We build and service machines for greenhouse growers, and next season we want our own self-propelled leaf vacuum for tomato and pepper rows. Pickers drop leaves between and beside the heating pipes, and clearing them by hand takes days. It should run along the pipes with the operator (up to 90 kg) riding, and drive itself over the concrete to the next row. We'd make about 30 a year in our own workshop with local suppliers. I want parts and hours under €13,000 each.

The pipes are 51 mm at 425 mm centres. Their tops are 50 mm above the concrete, with a cross pipe at the same height at the row end, and the ground between them is about 200 mm below their tops. It should clear a strip we can set from 950 mm or less to at least 1,400 mm. Apart from whatever reaches out for leaves, keep it within 900 mm wide, 3,200 mm long on the path and 1,600 mm high when closed. Empty mass at most 330 kg. Top speed is about 1 m/s, on the pipes and on the path. Make it a 13 hp petrol machine with 12 V electric start; growers have fuel and spares for that class.

It must hold 300 litres or 150 kg of wet leaves. Growers empty into a skip with a single-hook hoist that lifts 250 kg, and one person has to manage that. Houses are humid and reach 35 °C, so hydraulic oil, if you use any, stays under 60 °C. Wet leaves sit in the container overnight and mustn't rust it. Travel has to stop when the operator lets go, and the handle should stand 200 N of leaning. A blockage should be cleared on the spot with ordinary tools.

---

**What the row and the hoist ask for**

I budget 260 kg empty. A tally by subassembly comes nearer 290 kg, so I size with that. With leaves and rider, 530 kg rolls on the pipes. At an assumed 3% rolling resistance that needs 530 × 9.81 × 0.03 = 156 N. The other cases are a full container on one hook, 200 N on the handle, and a brush that catches a post.

**1. The container leaves the machine**

A fixed bin would put about 290 + 150 = 440 kg on a 250 kg hoist. The container therefore has its own rollers and castors and couples by a tongue and drop pin. Container and leaves come to about 74 + 150 = 224 kg. The tongue has 4 mm of play up and down, so each half of the machine stands on its own wheels. On plain castors the uncoupled container could roll away: on an assumed slope of 5% it pulls 224 × 9.81 × 0.05 = 110 N when full. Its two rear castors therefore have foot brakes, to be set before the hood is opened, which lifts the pin. On the pipes the castors hang free and their brakes don't hold, so an opened hood could let the container roll off; a chock or lock for the pipes has to be worked out before release.

**2. Two sets of treads, no changeover**

Rail treads run 50 mm above the lowest point of the floor wheels and castors, which matches the pipe tops. The flanges stand 5 mm outside each pipe. The chassis clears the cross pipe by 10 mm.

**3. The whole suction unit rocks**

The head must drop between the pipes and rise over the path. Hinging only the head needs a flexible joint in the stream of wet leaves. Instead engine, fan, duct, handle and head form one cradle that rocks 20° about the drive axle. The head's nose moves from about 200 mm above path level to 100 mm below it, and its rubber skirts reach the ground. The price is slack in the oil hoses and a cloth sleeve at the outlet. A lockable gas spring holds any angle.

**4. Fan on the crankshaft**

A belt-driven fan needs its own shaft and bearings. A 350 mm impeller keyed to the 25 mm crankshaft needs neither, and at 3,600 rpm its tips run at π × 0.35 × 60 = 66 m/s. The six blades are 5 mm wear steel because they shred the leaves. A hatch in the duct opens the scroll with a spanner.

**5. Oil for travel and brushes**

Two brushes at 19 N m and 230 rpm take 0.9 kW, or 76 A at 12 V, while the engine's coil gives 10 A. Electric drive loses. One belt-driven 3.7 cm³ pump feeds a 50 cm³ travel motor and two 50 cm³ brush motors in series, which costs less than separate circuits.

- Travel: 60 N m at the axle gives 60 / 0.05 = 1,200 N on the pipes and 600 N on the 200 mm floor wheels, before wheel slip.
- Chain: the 75 N m peak on a 34.6 mm sprocket radius pulls 2.2 kN; an 08B chain breaks at about 18 kN.
- Axle: 1,100 N per floor wheel, 105 mm outside the bearing, gives 1,100 × 105 / 1,534 = 75 MPa in the 25 mm C45 journal, before the notch effect at its shoulder; the fillet there and its fatigue strength are still to be worked out.
- Bearings: wheel load, chain pull and traction in reverse put about 3 kN on the worse 6205, whose static rating is 7.8 kN.
- Speed: 185 rpm on a 100 mm tread is 0.97 m/s. A tilt switch halves the flow when the nose is up, because the floor wheels are twice as large.
- Heat: an estimated 0.95 kW of loss over 40 W/K of cooler, tank and hoses is 24 K, so 59 °C in a 35 °C house.

**6. Arms that reach and yield**

Each brush hangs on a parallelogram, so it keeps its angle as a turnbuckle sets its height. The links pull out by 135 mm for wide rows. Nylon washers brake the swing at about 65 N m, so an arm gives way at a post. That takes 12 kN in the bolt, which slackens as nylon creeps; disc springs to keep it up have to be sized.

**7. Cloth above, clamshell below**

The rim is at 818 mm, which leaves 780 mm for separating air from leaves. A cloth hood on an aluminium frame uses the container's whole top as filter and weighs about 8 kg; a steel separator would add mass high up. Opening the hood lifts the coupling pin.

Tipping the container needs a second lifting point. Two halves hinged under the rim need only the one hook. They open 60° in all, which turns the 27° floors to about 57°. The bail is 32 × 8 mm tube in S355: 1,100 N × 418 mm / 3,016 mm³ = 152 MPa where it leaves its sleeve, 2.3 below yield.

**8. Keeping the light end on the rails**

Leaning 200 N on the handle, up to 0.99 m ahead of the axle, plus 75 N m of drive reaction tips the unit forward with about 270 N m. Its own weight resists with far less. Two plates on the latched hood, 10 mm behind the container's rear wall, therefore meet it after about 0.7° of pitch. The idle rollers, 306 mm behind the drive axle, rise 306 × tan 0.7° = 4 mm on 20 mm flanges.

**9. A platform that folds**

On the path a fixed platform would bring the length from 2,855 to about 3,190 mm, with no margin left, and stand at knee height where the operator walks. It folds over the head. Unfolded, its four rollers put the rider's weight on the pipes.

**Making 30 a year**

- No moulds or dedicated dies at this volume: most sheet parts are laser-cut and folded or rolled, the tread-plate covers and platform punched, tubes sawn or bent.
- Chassis, tank, cradle and head: welded S235, powder-coated afterwards.
- Container: 304, mostly 2 mm sheet, because wet leaves stay in it.
- Axles, bearing housings and drive hubs: turned C45, zinc-plated.
- Rail rollers without drive: turned PA6, with end play on the container and platform for swelling.
- The cradle's bearing seats are bored in line after welding, or it would bind on the axle housings.
- Bought: engine, pump, motors, valves, cooler, chain, bearings, castors, gas springs, brushes.

**Assembly and service**

1. Weld the chassis; fit castors, travel motor, battery, cooler and oil tank.
2. Build the cradle on the bench with valves, engine, pump, belt guard and impeller.
3. Lower it between the chassis sides; push in the axles and housings from outside, with shims for end float. Add wheels and chain.
4. Fit controls, head, arms, water can and platform.
5. Join the container halves, add bail, hooks and springs, and couple it.
6. Fit hood and cloth, connect hoses and looms, fill and test.

Slots tighten chain and belt. The inlet cover hangs on two pins while it is unscrewed, and no oil line is opened. The battery slides out behind the rear cover.

**Check against the brief**

- Pipes and cross pipe: met, 5 mm at each flange and about 10 mm underneath; with the brush arms raised, only the head's rubber skirts and flap brush over the cross pipe.
- Strip: reach met, under 850 mm folded in and at least 1,460 mm pulled out. Fully out, each brush turns over 300 mm outside the head; whether it brings the leaves in is to be tested.
- Width: met, 802 mm with the castors swivelled outward.
- Length on the path: met, 2,855 mm. Height: met, about 1,410 mm.
- Empty mass: 260 to 290 kg by estimate; to be weighed.
- 300 litres: met, about 345 to the rim. 150 kg: bail to be proof-loaded.
- Hoist: about 224 kg by estimate; to be weighed. One-person emptying: to be tested.
- Speed: 0.97 m/s calculated on both surfaces; to be tested.
- Rider: missed by estimate. Rib stress is 100 MPa under 1,000 N, and 5052 yields at about 90 MPa or less beside its welds. The ribs must be deeper or thicker; then to be tested.
- Handle: tipping under 200 N is held by the latched hood, but not met with the hood open, where only the unit's own weight resists; strength, and tipping with the hood open once the leg below is fitted, to be tested.
- Oil temperature: 59 °C calculated, with almost no margin, so a larger cooler has to be sized; to be tested. Missed with a jammed brush, which adds 3 K a minute: the operator can only switch the brushes off by hand, so a temperature switch in the oil must cut the brush valve, and isn't in the model yet.
- 13 hp and electric start: met. Rust: met where the leaves lie, which is 304; the container's bail, castors, latches, hinge screws and spring studs are plated steel.
- Stop on release: met on the level by a hold-to-run lever that cuts the travel valve's supply, stopping distance to be tested; missed on a slope, where the machine then creeps.
- Blockage: met in the scroll as to tools, four hatch screws, but missed as to safety while nothing guards against the impeller's run-on; a jam further up, in the spout, is to be tested.
- €13,000: not costed; suppliers' prices and workshop hours have to be added up. Folded sheet, one oil circuit, the direct fan and stainless kept mainly to the container serve it.

A weak spot that stays open: travel and brushes share 100 bar; 60 N m of travel alone takes 62 before losses and the brushes at 19 N m another 48, so a hard pull slows the brushes. The pull in the growers' steepest row has to be set against the 52 bar left.

Three I don't accept, and count as missed:

- There is no parking brake, only load-holding valves, which let the machine creep. The drive axle needs a hand-set brake, sized for the full machine on the steepest path. Each 1% of slope asks 440 × 9.81 × 0.01 × 0.1 = 4.3 N m of it; the steepest slope has to come from the growers, and the brake's place on the axle has to be worked out.
- The impeller has no brake and runs on after a stop. A switch must cut the ignition before the hatch's first screw can be undone; if the timed run-down outlasts undoing all four or reaching in through the head, the crankshaft needs a brake. How the switch keeps a spanner off all four screws has to be worked out.
- The idle rollers rely on a latched hood. A folding leg under the head's nose must be down before the hood unlatches, and a hood switch must cut travel. The leg's length on the path and in the row, its lock on the latches and the switch's lead to the rocking cradle have to be worked out.

The model that follows doesn't have these brakes, switches or the leg yet. All of them hold up its release, and so do the platform's ribs, the oil's temperature switch, the container's chock or lock on the pipes, and timing the impeller.

design.py (build123d, millimetres) builds the pieces and their assembly, and ends with product, the parts list, where each made piece names the folder of its shop programs. Its other words: bodies: what moves as one, the first standing still; joins: how the copies of a body hold; joints: a tree, each at 0 in the pose drawn; stops: copies that meet at the end of a range; loops: pins that close a linkage; couples: gears, screws, belts and cables; rolls: how it runs on the floor; springs: their two ends; cables: drawn only; order: each copy with the way it comes from, and how far; show: about six seconds of the product at work; along: threaded on before the wire is fixed; slings: cloth or cord fast to two bodies; bends: pressed aside as the other moves; carries: the load of its use; yearly: how many are made in a year; spec: the ratings, loads, sizes and flows of such a product; drives: what moves each axis; tools: tool points with their payload. Part 1 of 6:

FILE: design.py
"""Self-propelled greenhouse leaf vacuum, 13 hp, for 425 mm pipe rails.

x points forward, y left, z up; the container's front wall is x = 0. Engine, fan, handle, head
and brush arms are one cradle that rocks about the drive axle. Its sizes (U forward, W up) count
from that axle with the cradle level, as it works in the row; on the path it stands nose up.
"""
import collections
import contextlib
import functools
import math

from build123d import *


# ---------------------------------------------------------------- sizes

# Pipe rail: 51 mm heating pipes at 425 mm centres
GAUGE, PIPE, RAIL_PLAY = 425, 51, 5
FLANGE_Y = (GAUGE + PIPE) / 2 + RAIL_PLAY

# Running gear
AXLE_X, IDLE_X, AXLE_Z = 640, 334, 100
WHEEL_D, WHEEL_W, TREAD_D, IDLE_FLANGE_D = 200, 32, 100, 140
RAIL_Z = AXLE_Z - TREAD_D / 2
BELLY_Z = RAIL_Z + 10  # what lies between the treads clears the cross pipe at the rail's end
AXLE_D, JOURNAL_D, SHOULDER_Y, AXLE_END_Y = 30, 25, 146, 274
BEARING_D, BEARING_W, BEARING_FLOAT = 52, 15, 0.3  # 6205, with the end float that the shims leave
TREAD_Y, HUB_D, NOSE_D, WHEEL_SCREW_R = 182, 70, 40, 25
NOSE_Y = SHOULDER_Y + BEARING_W
END_WASHER, BRUSH_WASHER = (10, 34, 5), (6, 24, 3)  # bolt, diameter, thickness
TRUNNION_D, HOUSING_D, HOUSING_T, HOUSING_BOLT_R, HOUSING_Y, SHIM_T = 65, 100, 5, 41, 170, 1
KEY_W, KEY_H, KEY_DEPTH, KEY_RISE, HUB_KEY_L, HUB_KEY_Y, SPROCKET_KEY_L = 8, 7, 4, 3.3, 40, 215, 25  # DIN 6885

# Chassis and upright frame
SIDE_Y, SIDE_T, SIDE_REAR, SIDE_FRONT, SIDE_LOW, SIDE_TOP = HOUSING_Y - SHIM_T, 6, 50, 730, 70, 172
DECK_Z, DECK_T = 160, 5
DECK_TOP = DECK_Z + DECK_T
BAR_W, BAR_T, STOP_X, STOP_Y, STOP_BAR_Z, BUFFER_X, BUFFER_Y, BUFFER_H = 40, 10, 712, 132, BELLY_Z + 2, 470, 92, 10
POST_X, POST_Y, POST_L, POST_W, POST_WALL, POST_LOW, POST_TOP = 145, 230, 90, 40, 3, 105, 818
POST_IN, POST_OUT, POST_FRONT = POST_Y - POST_W / 2, POST_Y + POST_W / 2, POST_X + POST_L / 2
BOW_X, BOW_H, BOW_T = 267, 30, 4
WEB_T, WEB_OFF, PAD_T = 6, 36, 8  # webs between the chassis sides and the posts; welded pads that carry threads
FOOT_T, FOOT_H, FOOT_OUT, FOOT_CASTOR = 5, 100, 88, 60
FOOT_BOLTS, POST_SLEEVE = [(-24, 83), (24, 83), (0, 40)], (12, 1.5, POST_W)
SMALL_CASTOR = (75, 25, 100, 30, 44)  # wheel, tread, height, trail, head
LARGE_CASTOR = (100, 30, 140, 36, 50)

# Travel drive: 08B-1 chain and an orbital motor with the SAE A flange
CHAIN_PITCH, CHAIN_ROLLER, CHAIN_LINKS, CHAIN_C, CHAIN_Y = 12.7, 8.51, 86, 447.6, -120
MOTOR_TEETH, AXLE_TEETH, SPROCKET_L, TOOTH_W = 14, 17, 28, 7.2
MOTOR_PLATE_T, SAE_PILOT, SAE_BOLTS, SAE_R, CHAIN_TAKE_UP = 6, 82.5, 106.4, 46, (-10, 2)
MOTOR_Y, MOTOR_Z = -85, BELLY_Z + SAE_R
CHAIN_FALL = math.degrees(math.asin((MOTOR_Z - AXLE_Z) / CHAIN_C))
MOTOR_X = AXLE_X - CHAIN_C * math.cos(math.radians(CHAIN_FALL))
MOTOR_PORTS, MOTOR_LEAK, MOTOR_PORT_H = [(16, 55), (16, 85)], (16, 28), 52

# Oil tank over the battery box
TANK_REAR, TANK_CORNER, TANK_FRONT, TANK_Y, TANK_NOSE_Y = 85, 245, 295, 198, 143
TANK_LOW, TANK_TOP, TANK_T, TANK_SEAM = 368, 535, 3, 150
TANK_TABS, TAB_T = (388, 516), 8
SOCKET_D, SOCKET_L, PORT_D = 32, 35, 22  # M22 x 1.5 ports
FILLER, LEAK, FILTER, SUCTION = (225, 120), (240, -70), (145, -70), (-105, 405)
DRAIN, DIPSTICK_L = (-30, 385), 100
FILTER_BOLTS, FILTER_HOLE_D, FILTER_FLANGE_T, FILTER_TURN = 45, 62, 10, 45
COVER_T, COVER_RETURN, STAY_T, FRONT_STAY_Y, REAR_STAY_Y, STAY_SCREWS = 1.5, 12, 6, 110, 135, (200, 335)
COVER_PORTS, GROMMET_D = [(-72, 310), (-24, 310), (29, 310)], 40
VENT_D, VENT_PITCH, VENTS, VENT_ROWS = 10, 16, 15, (16, 32, 168, 184)  # in the rear cover, from its lower edge
COOLER, COOLER_CORE, COOLER_H, COOLER_FAN_H, COOLER_FOOT_T = (232, 90), 92, 68, 38, 3  # beside the battery
COOLER_PORTS, COOLER_SCREWS = [(x, -61, 66) for x in (-22, 12)], [(x, y) for x in (-44, 44) for y in (-55, 55)]
Tread = collections.namedtuple("Tread", "length width height pitch count cell")  # a bar's sizes, the bars of a group, and the groups' grid
COVER_TREAD, PLATFORM_TREAD = Tread(26, 3, 1, 8, 4, 23), Tread(36, 4, 1.2, 11, 3, 33)  # embossed, not rolled
BATTERY, BATTERY_X, BATTERY_Y, BATTERY_PLAY, BATTERY_PAD_T = (77, 181, 167), 138, 15, 0.4, 6  # it slides out aft, beside the coupling pin
TRAY_T, TRAY_LIP, STRAP_X, STRAP_W, STRAP_T, STRAP_SCREW_Y = 2, 11, BATTERY_X + 14, 20, 3, 120
TIE_BUNDLE, TIE_STRAP, TIE_HEAD = 15, (4.8, 1.3), (8, 7.9, 5.6)  # cable ties on the battery's and the cooler's leads
TERMINAL, TERMINAL_H, FUSE_REACH, LUG_REACH = (14 - BATTERY[0] / 2, BATTERY[1] / 2 - 18), 10, 46, 30

# Coupling
HITCH_X, HITCH_Y, HITCH_Z, HITCH_REAR, HITCH_FRONT, TONGUE_BAR = 62, -85, 150, 25, 108, (38, 8)
HITCH_TUBE, HITCH_LIP_L, HITCH_FLARE, PIN_BUSH = (45, 20, 2), 15, 30, (15, 2, 30)
DROP_PIN_D, DROP_PIN_LOW, DROP_PIN_TOP, DROP_PIN_LIFT, DROP_PIN_POINT, DROP_PIN_EYE = 10, 130, 545, 47, 7, 8
GUIDE_Z, GUIDE_T, GUIDE_W, COLLAR_H = 450, 3, 30, 10

# Cradle
TILT, TILT_RANGE = 16, 20
BED_W, BED_T, BED_REAR, CHEEK_Y, CHEEK_T, CRADLE_BUSH_D = 56, 6, -165, 158, 10, 70  # the bushes stand 2.5 mm off each chassis side
STRUT_Y, STRUT_T, STRUT_FOOT, STRUT_HEAD = 132, 8, (-290, 150), (320, 500)
CRANK_W, ENGINE_U, CRANK_D = 190, 88, 25
ENGINE_FEET = [(x, y) for x in (-45, -131) for y in (-78, 118)]  # 86 x 196, from the output flange
CRANK_H = CRANK_W - BED_W

# Fan, duct and spout
FAN_REAR, FAN_FRONT, FAN_R, FAN_TOP, FAN_EAVE, FAN_SHOULDER = 112, 272, 235, 478, 452, 170
BACK_T, FRONT_T, WRAP_T, INLET_T = 4, 8, 3, 4
FAN_DEPTH = FAN_FRONT - FRONT_T - FAN_REAR - BACK_T
IMPELLER_D, DISC_U, DISC_T, BLADES, BLADE_T, BLADE_H = 350, 124, 4, 6, 5, 120
FAN_HUB_D, FAN_HUB_U, FAN_HUB_L, BLADE_TABS, BLADE_TAB_L, PULLER_R = 62, 100, 78, (80, 140), 30, 20
LINER_R, LINER_DROP, INLET_D, FAN_DRAIN = 211, 18, 216, (10, -227)
INLET_BOLTS = [(s * y, w) for s in (-1, 1) for y, w in ((172, -130), (213, 105), (120, 200), (190, 255))]
TUNNEL, TUNNEL_D = (-172, 200), 42  # the brush hoses' way through the housing, wide enough for their nuts
WRAP_SCREW = (172, 360)
INLET_PINS, HOSE_SLOT = [(s * 60, 255) for s in (-1, 1)], 52
HATCH_W, HATCH, HATCH_RIM, HATCH_T, HATCH_SCREW_W = 560, (100, 112), 20, 3, 40  # in the duct's front, over the scroll's outlet
DUCT_Y, DUCT_T, BEND_U, BEND_W, COLLAR_U = 75, 2.5, -28, 803, -60
COLLAR_W, COLLAR_AF, COLLAR_CORNER, COLLAR_L, COLLAR_T = 1034, 216, 48, 80, 2
SPOUT_D, SPOUT_T, SPOUT_L, SPOUT_ROOF, SPOUT_TIP, SPOUT_TIP_R = 212, 1.5, 548, 415, 8, 5
SPOUT_RAMP, SPOUT_FLOOR, SPOUT_LIP = 120, 420, 6  # inside the sleeve
SPOUT_FLOOR_DROP = 40  # under the axis, so that the open hood's frame passes
SLEEVE_L, SLEEVE_HEM, STRAP_TAIL, CLOTH_T = 450, 52, 190, 0.5
CUFF_R, CUFF_RISE, CUFF_OUT = 165, 51, 8  # the hood's inlet reaches up to the lowered cradle's spout
SPOUT_U = COLLAR_U - COLLAR_L - 2 * COLLAR_T

# Pump drive and valves
PUMP_C, PUMP_ANGLE, PULLEY_D, PULLEY_U, PULLEY_L = 173.6, 166, 90, -120, 24  # XPZ 630 belt
PUMP_U, PUMP_PLATE_T, PUMP_EARS, PUMP_EAR_T, PUMP_SHAFT_D, BELT_TAKE_UP = -112, 6, 56, 12, 16, (-15, 6)
PUMP_SUCTION, PUMP_OUTLET, PUMP_BEND_R, PUMP_STEM = (50, 34, -84), (0, -50, -66), 32, 45
GUARD_R, GUARD_END_R, GUARD_DEPTH, GUARD_T, GUARD_BOLT_R, AIR_HOLE_D = 100, 72, 40, 2, 90, 140
PUMP_LEG_SCREW_U, PUMP_LEG_Y, PUMP_LEG_W, PUMP_LEG_R = -135, -144, 20, 8  # the plate's outer leg stands under the pump, beyond the chain
PUMP_FOOT_BOLTS, GUARD_SPACER = [(-150, -50), (-150, 50)], (12, 2.5, GUARD_DEPTH)
MANIFOLD_U, MANIFOLD_Y, MANIFOLD_W, MANIFOLD = 20, -181, 292, (90, 80)
MANIFOLD_BOLTS = [(33, 0), (-9, 26)]  # a key passes over the pump to both
OIL_FILLER, OIL_FILLER_WAY = (-52, -112, 84), (0, -2, 1)  # the engine's; a funnel passes under the valves and between pump and coils
SNORKEL, SNORKEL_D, SNORKEL_L = (-165, 135, 425), 40, 205
SHIELD_SCREWS = [(-178, z) for z in (345, 370, 395)]

# Water can and console
CAN_U, CAN_Y, CAN, CAN_H, HOLDER_T, HOLDER_H, CAP_U, TAP_H = 181, -147, (218, 130), 285, 1.5, 142, 22, 75
HOLDER_SCREWS = [(-30, 36), (55, 36)]
CONSOLE_W, CONSOLE_RISE, CONSOLE_L, CONSOLE_T, CONSOLE_DEEP, CONSOLE_SLIM = 758, 5.5, 590, 2.5, 66, 34
LOOP_D, LOOP_X, LOOP_END, LOOP_Y, LOOP_R = 22, 395, 668, 160, 48
KEY_X, TOGGLES, TOGGLE_Y, KNOB_X, STOP_BUTTON_X, LEVER_X, LEVER_SCREW_Y = 85, (160, 200, 240, 280), -25, 350, 435, 515, 20
LEVER_PIVOT, LEVER_PULL, LEVER_TAIL, CABLE_BUSH_L = 22, 14, 40, 14
RUN_SWITCH, TILT_SWITCH, SWITCH_EARS, RUN_PIVOT, RUN_BAR, RUN_PULL = (560, -40), (485, -50), 21, (14, -16), (81, -34), 14  # under the console

# Pickup head, from the middle of the inlet
HEAD_U = FAN_FRONT + INLET_T
HEAD_R, HEAD_DROP, HEAD_Y, HEAD_CROWN_Y, HEAD_T = 590, 480, 148, 85, 2
SHOULDER_DROP, SHOULDER_ANGLE, SHOULDER_R = 90, 52, 980
HEAD_THROAT, HEAD_HEEL, HEAD_NOSE = (0, -115), (184, -275), (640, -345)
SKIRT_T, SKIRT_SCREWS, FLAP_PITCH, STRIP_W, STRIP_T = 4, [(215, -260), (275, -269), (335, -278)], 70, 20, 2
FLAP_BAR_D, FLAP_BAR_AT, FLAP_CLAMP_Y, CLAMP, CLAMP_BOLTS = 20, 205, 115, (48, 30, 36), 33
FLAP_TRAIL, NOZZLE_ANGLE = 15, 85

# Brush arms
SWING_U, SWING_Y, SWING_W, SWING, DROOP = 298, 200, 138, 27, 43
SWING_TUBE_D, SWING_LOW, SWING_HIGH, SWING_LUG_T, SWING_FLANGE, FRICTION_T = 17.2, -35, 120, 6, (12, 38, 4), 3
PIVOT_X, LINK_L, LINK_END, LINK_RISE, LINK_W, LINK_H, ARM_CHEEK_T = 34, 325, 12, 97, 16, 20, 4
SOCKET_END, SLIDER_START, SLIDER_W, SLIDER_H, SLIDER_BOLT, SLIDER_STEP, SLIDER_HOLES, POST_GAP = 295, 40, 11.5, 15, 275, 45, 4, 6  # the links pull out
BUCKLE_DROP, BUCKLE_AT, BUCKLE_OFF, BUCKLE_ROD = 52, 200, 26, 102
SWING_IN, SWING_OUT, ARM_LIFT = 13, 70, DROOP
BRUSH_X, BRUSH_DROP, BRUSH_TILT, BRUSH_PLATE_T = 62, 30, 8, 5
BRUSH_MOTOR_D, BRUSH_MOTOR_L, BRUSH_PILOT, BRUSH_MOTOR_R, BRUSH_SHAFT_D = 60, 116, 31.5, 22.5, 16
BRUSH_D, BRUSH_H, BELL_D, BRUSH_SCREW_R = 240, 118, 116, 27
BRUSH_HOSE_D = 12  # DN 6, like the travel hoses: the pump's whole flow passes them
HOSE_BOW = (160, 115, 255)  # along, outside and over the upper link: slack for the pulled-out links

# Folding platform
CARRIER_ROOT, CARRIER_Y, CARRIER_TUBE, CARRIER_WALL, CARRIER_KNEE, CARRIER_OFF = (302, 345), 125, 20, 3, 315, 52
PLATFORM_HINGE, PLATFORM_FOLD, PLATFORM_BASE, PLATFORM_Y, PLATFORM_T = (995, -10), 126, 350, 150, 3
PLATFORM_RISE, PLATFORM_FLANGE, PLATFORM_END, PLATFORM_OPEN, CARRIER_LIFT, CARRIER_DROP = 27, 42, 22, 190, 57, 11
PLATFORM_RIBS, RIB_H = (18, 175, 332), 25
CARRIER_BUFFER, CARRIER_BUFFER_AT, CARRIER_BUFFER_Y, CARRIER_SAG, CARRIER_PIN_AT = (30, 40, 8, 10), 65, 120, 4, 115
STUB_D, ROLLER_END_Y, REST_PIN_D = 16, 257.5, 12
ROLLER_PLAY = 1  # at each end of a rail roller, so that the PA6 can swell in the damp
PLATFORM_ROLLER, BIN_ROLLER = (60, 92, 157), (64, 108, 177)  # tread, flange, y of the inner face

# Container: two halves hinged under the rim
BIN_L, BIN_Y, BIN_TOP, BIN_KNEE, BIN_KEEL, BIN_LIP, BIN_RIM, BIN_T, BIN_SEAM = 1060, 250, 818, 215, 90, 70, 20, 2, 0.5
BIN_HINGE, BIN_PIN_D, BIN_OPEN, BIN_STEP, BIN_STRAP_T = (0, 800), 12, 60, 2, 8
EAR_Y, EAR_CRANK, EAR_JOG, EAR_L, EAR_R, EAR_SHIM_T = (10, 46), (36, 68), 24, 106, 18, 1.5
WALL_RIB, WALL_RIB_Y, WALL_RIB_LOW = (25, 4), 16, 110  # inside the left half
BIN_SPRING_TOP, BIN_SPRING_LOW = (-15, 680), (26, 400)
HOOK_SHAFT, HOOK_SHAFT_D, HOOK_PIN, HOOK_PIN_D, HOOK_T, HOOK_LIFT, HOOK_TOOTH = (-35, 80), 16, (40, 128), 10, 5, 22, 24
HOOK_UNDERCUT, HOOK_SEAT = 5.3, 2.8
HANDLE_L, HANDLE_T, HANDLE_TAIL, HANDLE_OUT = 420, 8, 105, 38
PLUNGER_AT, PLUNGER_D, PLUNGER_THREAD, PLUNGER_PIN, PLUNGER_TRAVEL = 110, 16, 26, 8, 8  # index plunger M16 x 1.5
HOOK_SPRING_WIRE, HOOK_SPRING_D, HOOK_SPRING_COILS, HOOK_SPRING_FREE, HOOK_SPRING_L = 2, 16, 47, 122, 150  # it pulls with 30 N
OUTRIGGER_X, OUTRIGGER_W, OUTRIGGER_Y, OUTRIGGER_T, BIN_CASTOR_Y = (-1031, -163), 50, 350, 8, 315
BIN_ROLLER_X, BRACKET_Y, BRACKET_T = (-890, -10), 170, 6
BIN_ROLLER_Z = RAIL_Z + BIN_ROLLER[0] / 2
BAIL_D, BAIL_WALL, BAIL_REACH, BAIL_R, BAIL_START, BAIL_LUG_T, BAIL_LUG_L, BAIL_SLEEVE = 32, 8, 380, 64, 32, 8, 120, (42.4, 5, 320)
CATCH_X, CATCH_Z, CATCH_T, CATCH_W, CATCH_LIP = -995, 748, 2, 92, 14

# Hood
HOOD_HINGE, HOOD_OPEN, HOOD_LEVER, HOOD_SPRING_LOW = (150, 800), 56, 92, (226, 507)
HOOD_Z, HOOD_SKIRT_Y, HOOD_ANGLE, HOOD_BOX, HOOD_OVER = BIN_TOP + 6, 262, (30, 40, 6), 20, 5
HOOD_L = BIN_L + 2 * HOOD_OVER
HOOD_CORNER_T, PITCH_PLAY = 6, 10
HOOD_IN_Y = HOOD_SKIRT_Y - HOOD_ANGLE[0]
HOOD_ARM_Y, HOOD_ARM_T, HOOD_ARM_H, HOOD_ARM_SCREWS, HOOD_HANDLE, HOOD_TIE = 206.5, 8, 44, (-155, -90, -25), 134, (16, -50)
CLOTH_HEM, CLOTH_PEAK, CLOTH_SLOPE, TAPE_W = HOOD_Z + HOOD_ANGLE[2] + 2, (-1000, 1412), 7.2, 16
HEM_Z, HEM_STRIP, SIDE_HEM, END_HEM, HEM_SCREW = HOOD_Z + HOOD_ANGLE[2] + HOOD_BOX / 2, (16, 2), (-500, -250, 0, 250, 500), (-200, 0, 200), 4.2

# Gas springs: tube, rod, tube length, stroke, extended length
HOOD_SPRING, BIN_SPRING, TILT_SPRING = (22, 8, 160, 90, 300), (18, 8, 195, 150, 385), (28, 10, 160, 105, 338)
BALL_RISE, FORK_W, FORK_THROAT, FORK_L, RELEASE_HEAD = 15, 19.8, 25, 31, 11

# Across flats, head height, nut height, lock nut height
HEXAGON = {5: (8, 3.5, 4.7, 6.2), 6: (10, 4, 5.2, 7), 8: (13, 5.3, 6.8, 9.2), 10: (16, 6.4, 8.4, 11.4), 12: (18, 7.5, 10.8, 14.4)}
PITCH = {5: 0.8, 6: 1, 8: 1.25, 10: 1.5, 12: 1.75, 16: 1.5}  # the only M16 is a fine thread
CLEAR = {5: 5.5, 6: 6.6, 8: 9, 10: 11, 12: 13.5}
PLAY, WELD_PLAY, SLIP = 0.2, 0.45, 0.04  # of a pin in a cut or drilled hole, in two holes that are welded in line, and of a shaft in a reamed hub
FORK_PLAY, NYLON_T = 1.5, 2  # beside each nylon washer between welded and coated parts; their shoulder screws are 5 mm longer than what they carry

# ---------------------------------------------------------------- sketching and features

CUT, COMMON = Mode.SUBTRACT, Mode.INTERSECT
SIDES = (-1, 1)
piece = functools.cache


def sin(degrees):
    return math.sin(math.radians(degrees))


def cos(degrees):
    return math.cos(math.radians(degrees))


def tan(degrees):
    return math.tan(math.radians(degrees))


def polar(r, degrees, about=(0, 0)):
    return about[0] + r * cos(degrees), about[1] + r * sin(degrees)


def heading(a, b):
    return math.degrees(math.atan2(b[1] - a[1], b[0] - a[0]))


def ring_of(r, count, start=0):
    return [polar(r, start + 360 * k / count) for k in range(count)]


def outline(*points):
    """A face through corners (x, y), or (x, y, radius) where the corner is rounded."""
    at, turns = [Vector(p[0], p[1]) for p in points], []
    for k, p in enumerate(points):
        if len(p) > 2 and p[2]:
            a, b = (at[k - 1] - at[k]).normalized(), (at[(k + 1) % len(at)] - at[k]).normalized()
            half = a.get_angle(b) / 2
            turns.append([at[k] + a * p[2] / tan(half), at[k] + (a + b).normalized() * p[2] * (1 / sin(half) - 1), at[k] + b * p[2] / tan(half)])
        else:
            turns.append([at[k]])
    edges = []
    for here, ahead in zip(turns, turns[1:] + turns[:1]):
        if len(here) == 3:
            edges.append(Edge.make_three_point_arc(*here))
        if (ahead[0] - here[-1]).length > 1e-6:
            edges.append(Edge.make_line(here[-1], ahead[0]))
    return Face(Wire(edges))


def folded(t, *points):
    """The section of a sheet t thick that lies to the left of the points; a third number is a bend's inner radius, else 1.5 t."""
    at = [Vector(p[0], p[1]) for p in points]
    left = [Vector(a.Y - b.Y, b.X - a.X).normalized() for a, b in zip(at, at[1:])]
    near, far = [], []
    for k, p in enumerate(points):
        a, b = left[max(k - 1, 0)], left[min(k, len(left) - 1)]
        across, turn = at[k] + (a + b) * t / (1 + a.dot(b)), a.cross(b).Z
        r = p[2] if len(p) > 2 else 1.5 * t
        bent = abs(turn) > 1e-9
        near.append((at[k].X, at[k].Y, bent * (r + t * (turn > 0))))
        far.append((across.X, across.Y, bent * (r + t * (turn < 0))))
    return outline(*near, *far[::-1])


def belted(r1, r2, distance):
    """A face round two circles, the first at the origin and the second along x."""
    a = math.degrees(math.acos((r1 - r2) / distance))
    p, q = polar(r1, a), polar(r2, a, (distance, 0))
    return Face(Wire([Edge.make_three_point_arc(p, (-r1, 0), (p[0], -p[1])), Edge.make_line((p[0], -p[1]), (q[0], -q[1])),
                      Edge.make_three_point_arc((q[0], -q[1]), (distance + r2, 0), q), Edge.make_line(q, p)]))


def sector(r, t, start, end):
    """The section of a sheet rolled to the inner radius r."""
    arcs = [Edge.make_three_point_arc(polar(q, start), polar(q, (start + end) / 2), polar(q, end)) for q in (r, r + t)]
    return Face(Wire(arcs + [Edge.make_line(polar(r, a), polar(r + t, a)) for a in (start, end)]))


def holes(d, *points):
    with Locations(*points):
        Circle(d / 2, mode=CUT)


def slots(d, travel, *points):
    """Slots along x, in which each point can move between these two offsets."""
    with Locations(*[(x + sum(travel) / 2, y) for x, y in points]):
        SlotCenterToCenter(travel[1] - travel[0], d, mode=CUT)


def block(x0, x1, y0, y1, z0, z1, r=0, about=Axis.Z, mode=Mode.ADD):
    """A box between these faces; r rounds the edges along one axis, or all of them."""
    box = Solid.make_box(x1 - x0, y1 - y0, z1 - z0, Plane((x0, y0, z0)))
    add(box.fillet(r, box.edges().filter_by(about) if about else box.edges()) if r else box, mode=mode)


def rod(d, a, b, mode=Mode.ADD):
    way = Vector(b) - Vector(a)
    add(Solid.make_cylinder(d / 2, way.length, Plane(a, z_dir=way)), mode=mode)


def bore(d, a, b):
    rod(d, a, b, CUT)


def hexagon(af, a, b, mode=Mode.ADD):
    way = Vector(b) - Vector(a)
    add(Solid.extrude(Plane(a, z_dir=way) * outline(*ring_of(af / 2 / cos(30), 6)), way), mode=mode)


def turned(*points, mode=Mode.ADD):
    """Revolves the half section through (radius, z) about z."""
    add(Solid.revolve(Plane.XZ * outline(*points), 360, Axis.Z), mode=mode)


def box_tube(w, h, wall):
    """The section of a welded box tube, w along x."""
    corner = lambda a, b, r: outline((-a, -b, r), (a, -b, r), (a, b, r), (-a, b, r)).outer_wire()
    return Face(corner(w / 2, h / 2, 1.5 * wall), [corner(w / 2 - wall, h / 2 - wall, 0.5 * wall)])


def facing(at, z, x=None):
    """A place whose own z, and x if given, point these ways."""
    return Plane(at, x_dir=x, z_dir=z).location


def tread_bars(tread, plane, columns, rows):
    """Where the tread plate's bars lie in a field about the middle of this plane: in groups, crossed in turn."""
    return [plane.location * Pos((i - (columns - 1) / 2) * tread.cell, (j - (rows - 1) / 2) * tread.cell) * Rot(Z=45 if i % 2 else -45) * Pos(0, (k - (tread.count - 1) / 2) * tread.pitch)
            for i in range(columns) for j in range(rows) if (i + j) % 2 == 0 for k in range(tread.count)]


def emboss(tread, places, t):
    """Raises a tread bar at each place, with its hollow in the back of the sheet."""
    length, width, high = tread[:3]
    with BuildSketch(mode=Mode.PRIVATE) as foot:
        SlotOverall(length + 2 * high, width + 2 * high)
    bar = Solid.extrude_taper(foot.sketch.face(), (0, 0, high), 45)
    add([bar.moved(p) for p in places], clean=False)
    add([bar.moved(p * Pos(0, 0, -t)) for p in places], mode=CUT, clean=False)


# ---------------------------------------------------------------- standard parts


@piece
def make_bolt(d, length):
    af, high = HEXAGON[d][:2]
    with BuildPart() as bolt:
        hexagon(af, (0, 0, 0), (0, 0, high))
        turned((0, 0), (af * 0.6, 0), (af * 0.6, high - af * 0.06), (af / 2, high), (0, high), mode=COMMON)
        turned((0, -length), (d / 2 - 0.6, -length), (d / 2, 0.6 - length), (d / 2, 0), (0, 0))
    return bolt.part


@piece
def make_nut(d, lock=True):
    af, _, high, top = HEXAGON[d]
    with BuildPart() as nut:
        hexagon(af, (0, 0, 0), (0, 0, high))
        if lock:
            turned((0, high), (af * 0.47, high), (af * 0.4, top), (0, top))
        bore(d, (0, 0, 0), (0, 0, top))
    return nut.part


@piece
def make_washer(inside, outside, t):
    with BuildPart() as washer:
        turned((inside / 2, 0), (outside / 2, 0), (outside / 2, t), (inside / 2, t))
    return washer.part


@piece
def make_clinch_nut():
    with BuildPart() as nut:
        turned((2.5, -0.9), (3.2, -0.9), (3.2, 0), (4.35, 0), (4.35, 2), (2.5, 2))
    return nut.part


@piece
def make_button_screw(d, length):
    r, high = {5: (4.75, 2.75), 6: (5.25, 3.3)}[d]
    with BuildPart() as screw:
        turned((0, -length), (d / 2, -length), (d / 2, 0), (r, 0), (r, 0.5), (r * 0.7, high, 2), (0, high))
        hexagon(d - 2, (0, 0, 1), (0, 0, high), CUT)
    return screw.part


@piece
def make_tapping_screw(d, length):
    with BuildPart() as screw:
        turned((0, -length), (d / 4, -length), (d / 2, d / 2 - length), (d / 2, 0), (4, 0), (4, 3.1, 2), (0, 3.1))
    return screw.part


@piece
def make_cap_screw(d, length):
    with BuildPart() as screw:
        turned((0, -length), (d / 2, -length), (d / 2, 0), (HEXAGON[d][0] / 2, 0), (HEXAGON[d][0] / 2, d, 0.6), (0, d))
        hexagon(d - 1, (0, 0, d * 0.45), (0, 0, d), CUT)
    return screw.part


@piece
def make_set_screw(d, length):
    with BuildPart() as screw:
        rod(d, (0, 0, -length), (0, 0, 0))
        hexagon(d / 2, (0, 0, -3), (0, 0, 0), CUT)
    return screw.part


@piece
def make_carriage_bolt(d, length):
    with BuildPart() as bolt:
        turned((0, -length), (d / 2, -length), (d / 2, 0), (10, 0), (10, 0.8), (5, 4.5, 8), (0, 4.5))
        block(-d / 2, d / 2, -d / 2, d / 2, -5, 0)
    return bolt.part


@piece
def make_shoulder_screw(d, length):
    head, high, tail = {8: (13, 5.5, 11), 10: (16, 7, 13), 12: (18, 9, 16)}[d]
    with BuildPart() as screw:
        turned((0, -length - tail), (d / 2 - 1, -length - tail), (d / 2 - 1, -length), (d / 2, -length), (d / 2, 0), (head / 2, 0), (head / 2, high, 0.6), (0, high))
        hexagon(d / 2, (0, 0, 2), (0, 0, high), CUT)
    return screw.part


@piece
def make_key(length):
    with BuildPart() as key:
        with BuildSketch():
            SlotOverall(length, KEY_W)
        extrude(amount=KEY_H)
    return key.part


@piece
def make_bearing_inner_ring():
    with BuildPart() as ring:
        turned((JOURNAL_D / 2, 0), (16.8, 0), (16.8, BEARING_W), (JOURNAL_D / 2, BEARING_W))
    return ring.part


@piece
def make_bearing_outer_ring():
    with BuildPart() as ring:
        turned((16.9, 0.3), (22, 0.3), (22, 0), (BEARING_D / 2, 0), (BEARING_D / 2, BEARING_W), (22, BEARING_W), (22, BEARING_W - 0.3), (16.9, BEARING_W - 0.3))
    return ring.part


@piece
def make_buffer(d, high, stud, length):
    with BuildPart() as buffer:
        turned((0, -length), (stud / 2, -length), (stud / 2, 0), (d / 2, 0), (d / 2, high, 2), (0, high))
    return buffer.part


@piece
def make_grommet():
    r = GROMMET_D / 2
    with BuildPart() as grommet:
        turned((r - 4, 3), (r + 3, 3, 1.5), (r + 3, 0), (r, 0), (r, -COVER_T), (r + 2, -COVER_T), (r + 2, -COVER_T - 3, 1.5), (r - 4, -COVER_T - 3))
    return grommet.part


@piece
def make_cable_tie():
    """The bundle's axis is y."""
    r, (wide, t), head = TIE_BUNDLE / 2, TIE_STRAP, TIE_HEAD
    with BuildPart() as tie:
        with Locations((-r - t / 2, 0, -r - head[2] / 2)):
            Box(*head)
            fillet(tie.edges().filter_by(Axis.Z), head[0] / 5)
            fillet(tie.faces().sort_by(Axis.Z)[0].edges(), t / 3)
            Box(2 * t, wide + 0.6, head[2], mode=CUT)  # the slot for the tail
            Box(t, wide, head[2])  # the tail, cut flush
        with BuildSketch(Plane.XZ):
            Circle(r + t)
            Rectangle(r + t, r + t, align=Align.MAX)
            Circle(r, mode=CUT)
            Rectangle(r, r, align=Align.MAX, mode=CUT)
        extrude(amount=wide / 2, both=True)
    return tie.part


@piece
def make_round_plug(d, wall, hole=0, deep=7):
    """A ribbed plug for a tube or, with a hole, a bush for a hose; it is drawn 2% into what grips it."""
    r = 0.51 * (d - 2 * wall)
    with BuildPart() as plug:
        turned((hole / 2, -deep), (r - 0.5, -deep), (r, 1 - deep), (r, 0), (d / 2, 0), (d / 2, 2, 1), (hole / 2, 2))
    return plug.part


@piece
def make_box_plug(w, h, wall):
    x, y = 0.51 * (w - 2 * wall), 0.51 * (h - 2 * wall)
    with BuildPart() as plug:
        block(-x, x, -y, y, -7, 0, r=wall / 2)
        block(-w / 2, w / 2, -h / 2, h / 2, 0, 2, r=1.5 * wall)
    return plug.part


@piece
def make_castor_head(size):
    with BuildPart() as head:
        turned((0, 25), (6, 25), (6, 0), (size[4] / 2, 0, 2), (size[4] / 2, -5), (8, -5), (8, -7.9), (10.5, -7.9), (10.5, -10), (0, -10))
    return head.part


@piece
def make_castor_fork(size, brake=False):
    wheel, tread, height, trail, head = size
    axle, inside = wheel / 2 - height, tread / 2 + 2
    with BuildPart() as fork:
        with BuildSketch(Plane.XZ):
            add(outline((head * 0.4, -5.2), (-head * 0.45, -5.2), (-trail - 14, axle - 12, 9), (-trail + 12, axle - 12, 9), (head * 0.4, -22, 12)))
        extrude(amount=inside + 2.5, both=True)
        rod(head, (0, 0, -5.2), (0, 0, -15))
        rod(14, (-trail, -inside - 6, axle), (-trail, inside + 6, axle))
        block(-wheel, wheel, -inside, inside, -height, -7.7, mode=CUT)
        rod(8, (-trail, -inside, axle), (-trail, inside, axle))
        if brake:  # its pedal stays within the circle in which the wheel swivels
            block(2 - trail - wheel / 2, -trail / 2, -inside - 1, inside + 1, wheel - height + 8, wheel - height + 13)
        bore(16.2, (0, 0, 0), (0, 0, -8))
    return fork.part


@piece
def make_castor_wheel(size):
    r, w = size[0] / 2, size[1] / 2
    half = [(4.1, w + 1.8), (9, w + 1.8), (9, w / 2), (r * 0.66, w / 2), (r * 0.72, w), (r, w, w * 0.45)]
    with BuildPart() as wheel:
        turned(*half, *[(p[0], -p[1], *p[2:]) for p in half[::-1]])
    return wheel.part


@piece
def make_ball_stud():
    with BuildPart() as stud:
        rod(8, (0, 0, -8), (0, 0, 0))
        hexagon(13, (0, 0, 0), (0, 0, 4))
        turned((0, 4), (4.5, 4), (3, BALL_RISE - 5), (3, BALL_RISE - 2), (0, BALL_RISE - 2))
        with Locations((0, 0, BALL_RISE)):
            Sphere(5)
    return stud.part


def ball_socket():
    turned((3.6, -6), (8, -6, 1), (8, 8, 5), (0, 8), (0, 0), (3.6, 0))
    rod(11, (0, 0, 0), (20, 0, 0))
    Sphere(5.05, mode=CUT)
    bore(7.2, (0, 0, -7), (0, 0, 0))


@piece
def make_spring_tube(size):
    tube, shaft, length, stroke, _ = size
    with BuildPart() as part:
        ball_socket()
        rod(tube, (20, 0, 0), (20 + length, 0, 0))
        bore(shaft + 0.1, (length, 0, 0), (20 + length, 0, 0))
        bore(tube - 3, (length - stroke, 0, 0), (length + 8, 0, 0))
    return part.part


@piece
def make_spring_rod(size):
    tube, shaft, length, _, extended = size
    with BuildPart() as part:
        ball_socket()
        rod(shaft, (20, 0, 0), (extended - length, 0, 0))
        rod(tube - 3.1, (extended - length - 8, 0, 0), (extended - length, 0, 0))
    return part.part


def clevis():
    """It straddles a plate, and its pin lies along z."""
    block(-10, FORK_L, -8, 8, -FORK_W / 2, FORK_W / 2, r=6)
    block(-10, FORK_THROAT, -8, 8, -STRUT_T / 2 - PLAY, STRUT_T / 2 + PLAY, mode=CUT)
    bore(8.1, (0, 0, -FORK_W / 2), (0, 0, FORK_W / 2))


@piece
def make_tilt_spring_tube():
    tube, shaft, length, stroke, _ = TILT_SPRING
    with BuildPart() as part:
        clevis()
        rod(tube, (FORK_L, 0, 0), (FORK_L + length, 0, 0))
        bore(shaft + 0.1, (length, 0, 0), (FORK_L + length, 0, 0))
        bore(tube - 3, (FORK_L + length - 20 - stroke, 0, 0), (FORK_L + length - 12, 0, 0))
    return part.part


@piece
def make_tilt_spring_rod():
    tube, shaft, length, _, extended = TILT_SPRING
    piston = extended - FORK_L - length + 12
    with BuildPart() as part:
        clevis()
        block(FORK_L, FORK_L + RELEASE_HEAD, -14, 14, -8, 8, r=2)
        rod(shaft, (FORK_L, 0, 0), (piston, 0, 0))
        rod(tube - 3.1, (piston, 0, 0), (piston + 8, 0, 0))
    return part.part


# ---------------------------------------------------------------- chassis and running gear

HOUSING_BOLTS, MOTOR_BOLTS = ring_of(HOUSING_BOLT_R, 4, 45), [(s * SAE_BOLTS / 2, 0) for s in SIDES]
BUFFER_BAR_Z = AXLE_Z + BED_REAR * sin(TILT) + (BED_W - BED_T) * cos(TILT) - BUFFER_H - BAR_T


def tank_plan(side_y):
    return outline((TANK_REAR, -side_y, 4), (TANK_CORNER, -side_y, 4), (TANK_FRONT, -TANK_NOSE_Y, 4),
                   (TANK_FRONT, TANK_NOSE_Y, 4), (TANK_CORNER, side_y, 4), (TANK_REAR, side_y, 4))


@piece
def make_chassis_side():
    """Its origin lies on the floor, under the container's front wall."""
    with BuildPart() as side:
        with BuildSketch(Plane.XZ):
            add(outline((SIDE_REAR, SIDE_LOW, 15), (AXLE_X, SIDE_LOW), (AXLE_X, BELLY_Z), (SIDE_FRONT + 8, BELLY_Z, 2), (SIDE_FRONT - 5, SIDE_TOP, 20),
                        (TANK_FRONT + 10, SIDE_TOP, 10), (TANK_FRONT - 10, DECK_Z), (SIDE_REAR, DECK_Z, 15)))
            with Locations((AXLE_X, AXLE_Z), (IDLE_X, AXLE_Z)):
                Circle(HOUSING_D / 2)
            Rectangle(2 * SIDE_FRONT, BELLY_Z, align=(Align.CENTER, Align.MIN), mode=CUT)
            for x in (AXLE_X, IDLE_X):
                holes(TRUNNION_D + PLAY, (x, AXLE_Z))
                holes(6, *[(x + a, AXLE_Z + b) for a, b in HOUSING_BOLTS])
        extrude(amount=SIDE_T / 2, both=True)
    return side.part


@piece
def make_deck():
    with BuildPart() as deck:
        with BuildSketch():
            add(tank_plan(POST_IN))
            holes(5, *[(STRAP_X, BATTERY_Y + s * STRAP_SCREW_Y) for s in SIDES])
            with Locations((MOTOR_X + MOTOR_PORTS[0][0] + sum(CHAIN_TAKE_UP) / 2, MOTOR_Y + (MOTOR_LEAK[1] + MOTOR_PORTS[1][1]) / 2)):
                RectangleRounded(42, 88, 12, mode=CUT)  # the motor's hoses
            with Locations(COOLER):
                RectangleRounded(COOLER_CORE - 4, COOLER_CORE - 4, 8, mode=CUT)  # the cooler's air
                holes(5, *COOLER_SCREWS)
        extrude(amount=DECK_T)
    return deck.part


@piece
def make_cross_bar(hole, y):
    with BuildPart() as bar:
        with BuildSketch():
            Rectangle(BAR_W, 2 * (SIDE_Y - SIDE_T))
            holes(hole, *[(0, s * y) for s in SIDES])
        extrude(amount=BAR_T)
    return bar.part


def make_stop_bar():
    return make_cross_bar(12, STOP_Y)


def make_buffer_bar():
    return make_cross_bar(7.5, BUFFER_Y)


@piece
def make_motor_plate():
    with BuildPart() as plate:
        with BuildSketch():
            add(outline((-84, -SAE_R, 12), (76, -SAE_R, 12), (76, DECK_Z - MOTOR_Z), (-84, DECK_Z - MOTOR_Z)))
            slots(JOURNAL_D + 23, CHAIN_TAKE_UP, (0, 0))
            slots(CLEAR[12], CHAIN_TAKE_UP, *MOTOR_BOLTS)
        extrude(amount=MOTOR_PLATE_T)
    return plate.part


def sae_flange():
    with BuildSketch(mode=Mode.PRIVATE) as flange:
        for turn in (0, 180):
            add(belted(SAE_R, 13, SAE_BOLTS / 2).rotate(Axis.Z, turn))
        holes(CLEAR[12], *MOTOR_BOLTS)
    return flange.face()


@piece
def make_motor_ring():
    """It takes the motor's pilot, so that the flange bears on the slotted plate all round."""
    with BuildPart() as ring:
        with BuildSketch():
            add(sae_flange())
            holes(SAE_PILOT + PLAY, (0, 0))
        extrude(amount=MOTOR_PLATE_T)
    return ring.part


@piece
def make_hitch_socket():
    with BuildPart() as socket:
        with BuildSketch(Plane.YZ.offset(HITCH_REAR - HITCH_X)):
            add(box_tube(*HITCH_TUBE))
        extrude(amount=HITCH_FRONT - HITCH_REAR)
        bore(DROP_PIN_D + 1, (0, 0, -10), (0, 0, 10))
    return socket.part


@piece
def make_hitch_lip():
    """One above and one below the socket's mouth, they lead the tongue in."""
    with BuildPart() as lip:
        with BuildSketch():
            add(outline((0, -HITCH_TUBE[0] / 2), (HITCH_LIP_L, -HITCH_TUBE[0] / 2, 4), (HITCH_LIP_L, HITCH_TUBE[0] / 2, 4), (0, HITCH_TUBE[0] / 2)))
        extrude(amount=-HITCH_TUBE[2])
    return lip.part


def make_pin_bush():
    return make_spacer(PIN_BUSH)


@piece
def make_post():
    """Its origin lies on the floor, under its middle."""
    with BuildPart() as post:
        with BuildSketch(Plane.XY.offset(POST_LOW)):
            add(box_tube(POST_L, POST_W, POST_WALL))
        extrude(amount=POST_TOP - POST_LOW)
        for d, x, z in [(10 + PLAY, HOOD_HINGE[0] - POST_X, HOOD_HINGE[1])] + [(POST_SLEEVE[0] + PLAY, x, SMALL_CASTOR[2] + z) for x, z in FOOT_BOLTS]:
            bore(d, (x, -POST_W / 2, z), (x, POST_W / 2, z))
        for z in TANK_TABS:
            bore(CLEAR[8], (POST_L / 2, 0, z), (0, 0, z))
    return post.part


@piece
def make_post_web():
    with BuildPart() as web:
        with BuildSketch(Plane.YZ):
            add(outline((SIDE_Y, SIDE_LOW + 10), (SIDE_Y + 6, SIDE_LOW + 10), (POST_IN, POST_LOW + 2), (POST_IN, DECK_Z), (SIDE_Y, DECK_Z)))
        extrude(amount=WEB_T / 2, both=True)
    return web.part


@piece
def make_nut_plate(d, pitch):
    """A welded pad with two threads along x."""
    with BuildPart() as plate:
        with BuildSketch():
            RectangleRounded(pitch + 30, 28, 4)
            holes(d, *[(s * pitch / 2, 0) for s in SIDES])
        extrude(amount=PAD_T)
    return plate.part


def make_post_pad():
    return make_nut_plate(8, TANK_TABS[1] - TANK_TABS[0])


@piece
def make_spacer(size):
    """A sawn length of tube."""
    d, wall, length = size
    with BuildPart() as spacer:
        with BuildSketch():
            Circle(d / 2)
            Circle(d / 2 - wall, mode=CUT)
        extrude(amount=length)
    return spacer.part


def make_post_sleeve():
    """It carries a bolt's pull across the hollow post."""
    return make_spacer(POST_SLEEVE)


@piece
def make_post_cap():
    with BuildPart() as cap:
        with BuildSketch():
            RectangleRounded(POST_L - 2, POST_W - 2, 4)
        extrude(amount=2)
    return cap.part


@piece
def make_top_bow():
    reach, y = BOW_X - POST_FRONT, POST_OUT - 4
    with BuildPart() as bow:
        with BuildSketch():
            add(folded(BOW_T, (0, -y), (reach, -y), (reach, y), (0, y)))
        extrude(amount=BOW_H)
    return bow.part


@piece
def make_foot():
    """Its back lies on the post at y = 0, its sole on the castor at z = 0."""
    with BuildPart() as foot:
        with BuildSketch(Plane.YZ):
            add(folded(FOOT_T, (0, FOOT_H), (0, 0), (FOOT_OUT, 0)))
        extrude(amount=POST_L / 2, both=True)
        for x, z in FOOT_BOLTS:
            bore(CLEAR[8], (x, 0, z), (x, FOOT_T, z))
        bore(CLEAR[12], (0, FOOT_CASTOR, 0), (0, FOOT_CASTOR, FOOT_T))
    return foot.part


@piece
def make_foot_gusset():
    with BuildPart() as gusset:
        with BuildSketch(Plane.YZ):
            add(outline((10, 0), (FOOT_OUT - FOOT_T - 2, 0), (FOOT_OUT - FOOT_T - 2, 12, 6), (6, FOOT_H - FOOT_T - 20, 6), (0, FOOT_H - FOOT_T - 20), (0, 10)))
        extrude(amount=2, both=True)
    return gusset.part


@piece
def make_bearing_housing():
    """Its flange seats on the shim at z = 0; the cradle rocks on its barrel. The flat faces down."""
    r, end = TRUNNION_D / 2 - 0.05, SHOULDER_Y - HOUSING_Y
    with BuildPart() as housing:
        turned((BEARING_D / 2 + 0.5, end), (r - 1, end), (r, end + 1), (r, 0), (HOUSING_D / 2, 0), (HOUSING_D / 2, HOUSING_T - 1), (HOUSING_D / 2 - 1, HOUSING_T),
               (22.5, HOUSING_T), (22.5, end + BEARING_W + BEARING_FLOAT), (BEARING_D / 2, end + BEARING_W + BEARING_FLOAT), (BEARING_D / 2, end + 0.5))
        for x, y in HOUSING_BOLTS:
            bore(CLEAR[6], (x, y, 0), (x, y, HOUSING_T))
        block(-HOUSING_D, BELLY_Z - AXLE_Z, -HOUSING_D / 2, HOUSING_D / 2, 0, HOUSING_T, mode=CUT)
    return housing.part


@piece
def make_housing_shim():
    """Shims of 0 to 2 mm, in steps of 0.25, are picked to the welded chassis, so that each axle has 0.3 to 0.6 mm of end float."""
    with BuildPart() as shim:
        with BuildSketch():
            Circle(HOUSING_D / 2)
            holes(TRUNNION_D + 2 * PLAY, (0, 0))
            holes(CLEAR[6], *HOUSING_BOLTS)
            with Locations((BELLY_Z - AXLE_Z, 0)):
                Rectangle(HOUSING_D, HOUSING_D, align=(Align.MAX, Align.CENTER), mode=CUT)
        extrude(amount=-SHIM_T)
    return shim.part


SPROCKET_KEY_Y = CHAIN_Y + (SPROCKET_L - TOOTH_W) / 2
AXLE_KEYWAYS = [(JOURNAL_D, -HUB_KEY_Y, HUB_KEY_L), (JOURNAL_D, HUB_KEY_Y, HUB_KEY_L), (AXLE_D, SPROCKET_KEY_Y, SPROCKET_KEY_L)]


@piece
def make_axle():
    seat = (JOURNAL_D - SLIP) / 2
    half = [(0, AXLE_END_Y), (seat - 1, AXLE_END_Y), (seat, AXLE_END_Y - 1), (seat, NOSE_Y), (JOURNAL_D / 2, NOSE_Y - 1), (JOURNAL_D / 2, SHOULDER_Y),
            (AXLE_D / 2 - 0.5, SHOULDER_Y), (AXLE_D / 2, SHOULDER_Y - 0.5)]
    with BuildPart() as axle:
        turned(*half, *[(r, -z) for r, z in half[::-1]])
        for s in SIDES:
            end_thread(10, s * AXLE_END_Y, -s)
        for seat in AXLE_KEYWAYS:
            key_seat(*seat)
    return axle.part


def blind_depths(d):
    """A blind thread is 2.2 d deep, and drilled 3 pitches further."""
    return round(2.2 * d), round(2.2 * d) + math.ceil(3 * PITCH[d])


def end_thread(d, z, way):
    """A blind tapped hole on the axis, from the face at z."""
    core, (deep, drilled) = (d - PITCH[d]) / 2, blind_depths(d)
    turned(*[(r, z + way * h) for r, h in [(0, 0), (d / 2, 0), (d / 2, deep), (core, deep), (core, drilled), (0, drilled + core * tan(31))]], mode=CUT)


def keyway(d, width, rise, z0, z1):
    block(0, d / 2 + rise, -width / 2, width / 2, z0, z1, mode=CUT)


def key_seat(d, z, length):
    """A closed keyway on the +x side of a shaft."""
    with BuildSketch(Plane.YZ.offset(d / 2 - KEY_DEPTH), mode=Mode.PRIVATE) as seat:
        with Locations((0, z)):
            SlotOverall(length, KEY_W, rotation=90)
    add(Solid.extrude(seat.sketch.face(), (KEY_H, 0, 0)), mode=CUT)


def roller_nose():
    """The half section of a roller's bore and of the nose that bears on the bearing, from the flange's inner face."""
    nose, r = NOSE_Y - FLANGE_Y, JOURNAL_D / 2
    return [(r, nose + 0.5), (r + 0.5, nose), (r + 4, nose), (NOSE_D / 2, nose + 2), (NOSE_D / 2, TREAD_Y - FLANGE_Y)]


WHEEL_SCREWS, WHEEL_SCREW_DEPTHS = ring_of(WHEEL_SCREW_R, 3, 60), (16, 20)


@piece
def make_end_plate(size):
    """A thick washer, cut from plate."""
    bolt, d, t = size
    with BuildPart() as plate:
        with BuildSketch():
            Circle(d / 2)
            holes(CLEAR[bolt], (0, 0))
        extrude(amount=t)
    return plate.part

def make_end_washer():
    return make_end_plate(END_WASHER)


def make_brush_washer():
    return make_end_plate(BRUSH_WASHER)


@piece
def make_drive_hub():
    low = TREAD_Y - FLANGE_Y
    with BuildPart() as hub:
        turned(*roller_nose(), (HUB_D / 2 - 1, low), (HUB_D / 2, low + 1), (HUB_D / 2, 0), (roller_nose()[0][0], 0))
        keyway(JOURNAL_D, KEY_W, KEY_RISE, NOSE_Y - FLANGE_Y, 0)
        for x, y in WHEEL_SCREWS:
            for d, deep in zip((6, 5), WHEEL_SCREW_DEPTHS):
                bore(d, (x, y, 0), (x, y, -deep))
    return hub.part


@piece
def make_drive_tyre():
    with BuildPart() as tyre:
        r = HUB_D / 2 - 0.75  # stretched onto the hub's knurl
        turned((r, 0), (r, TREAD_Y - FLANGE_Y + 1), (TREAD_D / 2, TREAD_Y - FLANGE_Y + 1, 2), (TREAD_D / 2, 0))
    return tyre.part


@piece
def make_floor_wheel():
    r = WHEEL_D / 2
    with BuildPart() as wheel:
        turned((JOURNAL_D / 2, 0), (r - 2, 0), (r, 2), (r, WHEEL_W - 2), (r - 2, WHEEL_W), (JOURNAL_D / 2, WHEEL_W))
        for x, y in WHEEL_SCREWS:
            bore(CLEAR[6], (x, y, 0), (x, y, WHEEL_W))
    return wheel.part


@piece
def make_idle_roller():
    low, r = TREAD_Y - FLANGE_Y, IDLE_FLANGE_D / 2
    with BuildPart() as roller:
        turned(*roller_nose(), (TREAD_D / 2 - 2, low), (TREAD_D / 2, low + 2), (TREAD_D / 2, 0), (r, 14), (r, WHEEL_W - 2), (r - 2, WHEEL_W), (roller_nose()[0][0], WHEEL_W))
        keyway(JOURNAL_D, KEY_W, KEY_RISE, NOSE_Y - FLANGE_Y, WHEEL_W)
    return roller.part


@piece
def make_rail_roller(size):
    tread, flange, inner = size[0] / 2, size[1] / 2, size[2] - FLANGE_Y
    r, low, top = STUB_D / 2 + 0.15, TREAD_Y - FLANGE_Y, ROLLER_END_Y - FLANGE_Y
    with BuildPart() as roller:
        turned((r, inner), (15, inner), (15, low), (tread - 2, low), (tread, low + 2), (tread, 0), (flange, 7), (flange, top - 1.5), (flange - 1.5, top), (r, top))
    return roller.part


def make_container_roller():
    return make_rail_roller(BIN_ROLLER)


def make_platform_roller():
    return make_rail_roller(PLATFORM_ROLLER)


# ---------------------------------------------------------------- travel drive


def pitch_radius(teeth):
    return CHAIN_PITCH / 2 / sin(180 / teeth)


CHAIN_SLOPE = math.degrees(math.asin((pitch_radius(AXLE_TEETH) - pitch_radius(MOTOR_TEETH)) / CHAIN_C))
CHAIN_RUN = CHAIN_C * cos(CHAIN_SLOPE) / CHAIN_PITCH  # in pitches


def chain_pins():
    """From the top of the motor's sprocket, forward and round."""
    wrap, pins = AXLE_TEETH * (0.5 + CHAIN_SLOPE / 180), []
    for k in range(CHAIN_LINKS):
        if k < CHAIN_RUN:
            pins.append(polar(k * CHAIN_PITCH, CHAIN_SLOPE, polar(pitch_radius(MOTOR_TEETH), 90 + CHAIN_SLOPE)))
        elif k < CHAIN_RUN + wrap:
            pins.append(polar(pitch_radius(AXLE_TEETH), 90 + CHAIN_SLOPE - (k - CHAIN_RUN) * 360 / AXLE_TEETH, (CHAIN_C, 0)))
        elif k < 2 * CHAIN_RUN + wrap:
            pins.append(polar((k - CHAIN_RUN - wrap) * CHAIN_PITCH, 180 - CHAIN_SLOPE, polar(pitch_radius(AXLE_TEETH), -90 - CHAIN_SLOPE, (CHAIN_C, 0))))
        else:
            pins.append(polar(pitch_radius(MOTOR_TEETH), -90 - CHAIN_SLOPE - (k - 2 * CHAIN_RUN - wrap) * 360 / MOTOR_TEETH))
    return pins


@piece
def make_chain():
    pins = chain_pins()
    with BuildPart() as chain:
        with BuildSketch() as plates:
            waists = [[polar(half, heading(a, b) + 90 * s, ((a[0] * (1 - f) + b[0] * f), (a[1] * (1 - f) + b[1] * f)))
                       for a, b in zip(pins, pins[1:] + pins[:1]) for f, half in ((0.2, 5.9), (0.5, 4.5), (0.8, 5.9))] for s in (1, -1)]
            add(outline(*waists[0]))
            add(outline(*waists[1]), mode=CUT)
        for s in SIDES:
            add(Solid.extrude(Pos(0, 0, s * 3.9) * plates.face(), (0, 0, s * 3.4)), clean=False)
        add([Solid.make_cylinder(CHAIN_ROLLER / 2 - 0.05, 7.8, Plane((x, y, -3.9))) for x, y in pins], clean=False)
    return chain.part


@piece
def make_sprocket(teeth, shaft, first_gap):
    """The hub points along -z, the keyway along +y."""
    r, seat = pitch_radius(teeth), CHAIN_ROLLER / 2 + 0.1
    with BuildPart() as sprocket:
        turned((shaft / 2, TOOTH_W / 2), (r - 4, TOOTH_W / 2), (r + 2.5, 2), (r + 2.5, -2), (r - 4, -TOOTH_W / 2), (shaft / 2 + 10, -TOOTH_W / 2),
               (shaft / 2 + 10, TOOTH_W / 2 - SPROCKET_L), (shaft / 2, TOOTH_W / 2 - SPROCKET_L))
        with BuildSketch():
            with PolarLocations(r, teeth, first_gap):
                add(outline((-seat / sin(28), 0, seat), (4, -(4 + seat / sin(28)) * tan(28)), (4, (4 + seat / sin(28)) * tan(28))))
        extrude(amount=TOOTH_W / 2, both=True, mode=CUT)
        block(-KEY_W / 2, KEY_W / 2, 0, shaft / 2 + KEY_RISE, -SPROCKET_L, TOOTH_W, mode=CUT)
        bore(6, (0, 0, -14), (0, shaft, -14))
    return sprocket.part


@piece
def make_travel_motor():
    """The flange seats at z = 0 and the body lies below it; the ports point up, along +y."""
    with BuildPart() as motor:
        with BuildSketch():
            add(sae_flange())
        extrude(amount=-14)
        rod(SAE_PILOT, (0, 0, 0), (0, 0, 5))
        rod(76, (0, 0, -14), (0, 0, -40))
        block(-44, 44, -44, 44, -140, -40, r=22)
        for x, z in MOTOR_PORTS:
            hexagon(22, (x, 36, -z), (x, MOTOR_PORT_H, -z))
        hexagon(17, (MOTOR_LEAK[0], 28, -MOTOR_LEAK[1]), (MOTOR_LEAK[0], MOTOR_PORT_H, -MOTOR_LEAK[1]))
        bore(JOURNAL_D + 0.1, (0, 0, -30), (0, 0, 5))
    return motor.part


@piece
def make_travel_motor_shaft():
    with BuildPart() as shaft:
        rod(JOURNAL_D, (0, 0, -29.9), (0, 0, 46))
        block(-KEY_W / 2, KEY_W / 2, 0, JOURNAL_D / 2 + 3, 11, 43)
    return shaft.part


# ---------------------------------------------------------------- oil tank and battery box

WALL_LOW, WALL_H = TANK_LOW + TANK_T, TANK_TOP - TANK_LOW - 2 * TANK_T
COVER_LOW, COVER_H = DECK_TOP + 1, TANK_LOW - DECK_TOP - 3


def box_front(t, start):
    return folded(t, (start, -TANK_Y), (TANK_CORNER, -TANK_Y), (TANK_FRONT, -TANK_NOSE_Y), (TANK_FRONT, TANK_NOSE_Y), (TANK_CORNER, TANK_Y), (start, TANK_Y))


def box_rear(t, start):
    return folded(t, (start, TANK_Y), (TANK_REAR, TANK_Y), (TANK_REAR, -TANK_Y), (start, -TANK_Y))


@piece
def make_tank_front():
    with BuildPart() as wall:
        with BuildSketch():
            add(box_front(TANK_T, TANK_SEAM))
        extrude(amount=WALL_H)
        bore(PORT_D - 2, (TANK_FRONT, SUCTION[0], SUCTION[1] - WALL_LOW), (TANK_FRONT - TANK_T, SUCTION[0], SUCTION[1] - WALL_LOW))
    return wall.part


@piece
def make_tank_rear():
    with BuildPart() as wall:
        with BuildSketch():
            add(box_rear(TANK_T, TANK_SEAM))
        extrude(amount=WALL_H)
        bore(PORT_D - 2, (TANK_REAR, DRAIN[0], DRAIN[1] - WALL_LOW), (TANK_REAR + TANK_T, DRAIN[0], DRAIN[1] - WALL_LOW))
    return wall.part


@piece
def make_tank_bottom():
    with BuildPart() as bottom:
        with BuildSketch():
            add(tank_plan(TANK_Y))
        extrude(amount=TANK_T)
    return bottom.part


FILTER_SCREWS = [(0, s * FILTER_BOLTS) for s in SIDES]


@piece
def make_tank_lid():
    with BuildPart() as lid:
        with BuildSketch():
            add(tank_plan(TANK_Y))
            holes(PORT_D - 2, FILLER, LEAK)
            holes(FILTER_HOLE_D, FILTER)
        extrude(amount=TANK_T)
    return lid.part


@piece
def make_filter_flange():
    """The lid shuts its threads off from the oil."""
    with BuildPart() as flange:
        with BuildSketch():
            add(belted(41, 13, FILTER_BOLTS).rotate(Axis.Z, 90))
            mirror(about=Plane.XZ)
            holes(FILTER_HOLE_D, (0, 0))
            holes(6, *FILTER_SCREWS)
        extrude(amount=FILTER_FLANGE_T)
    return flange.part
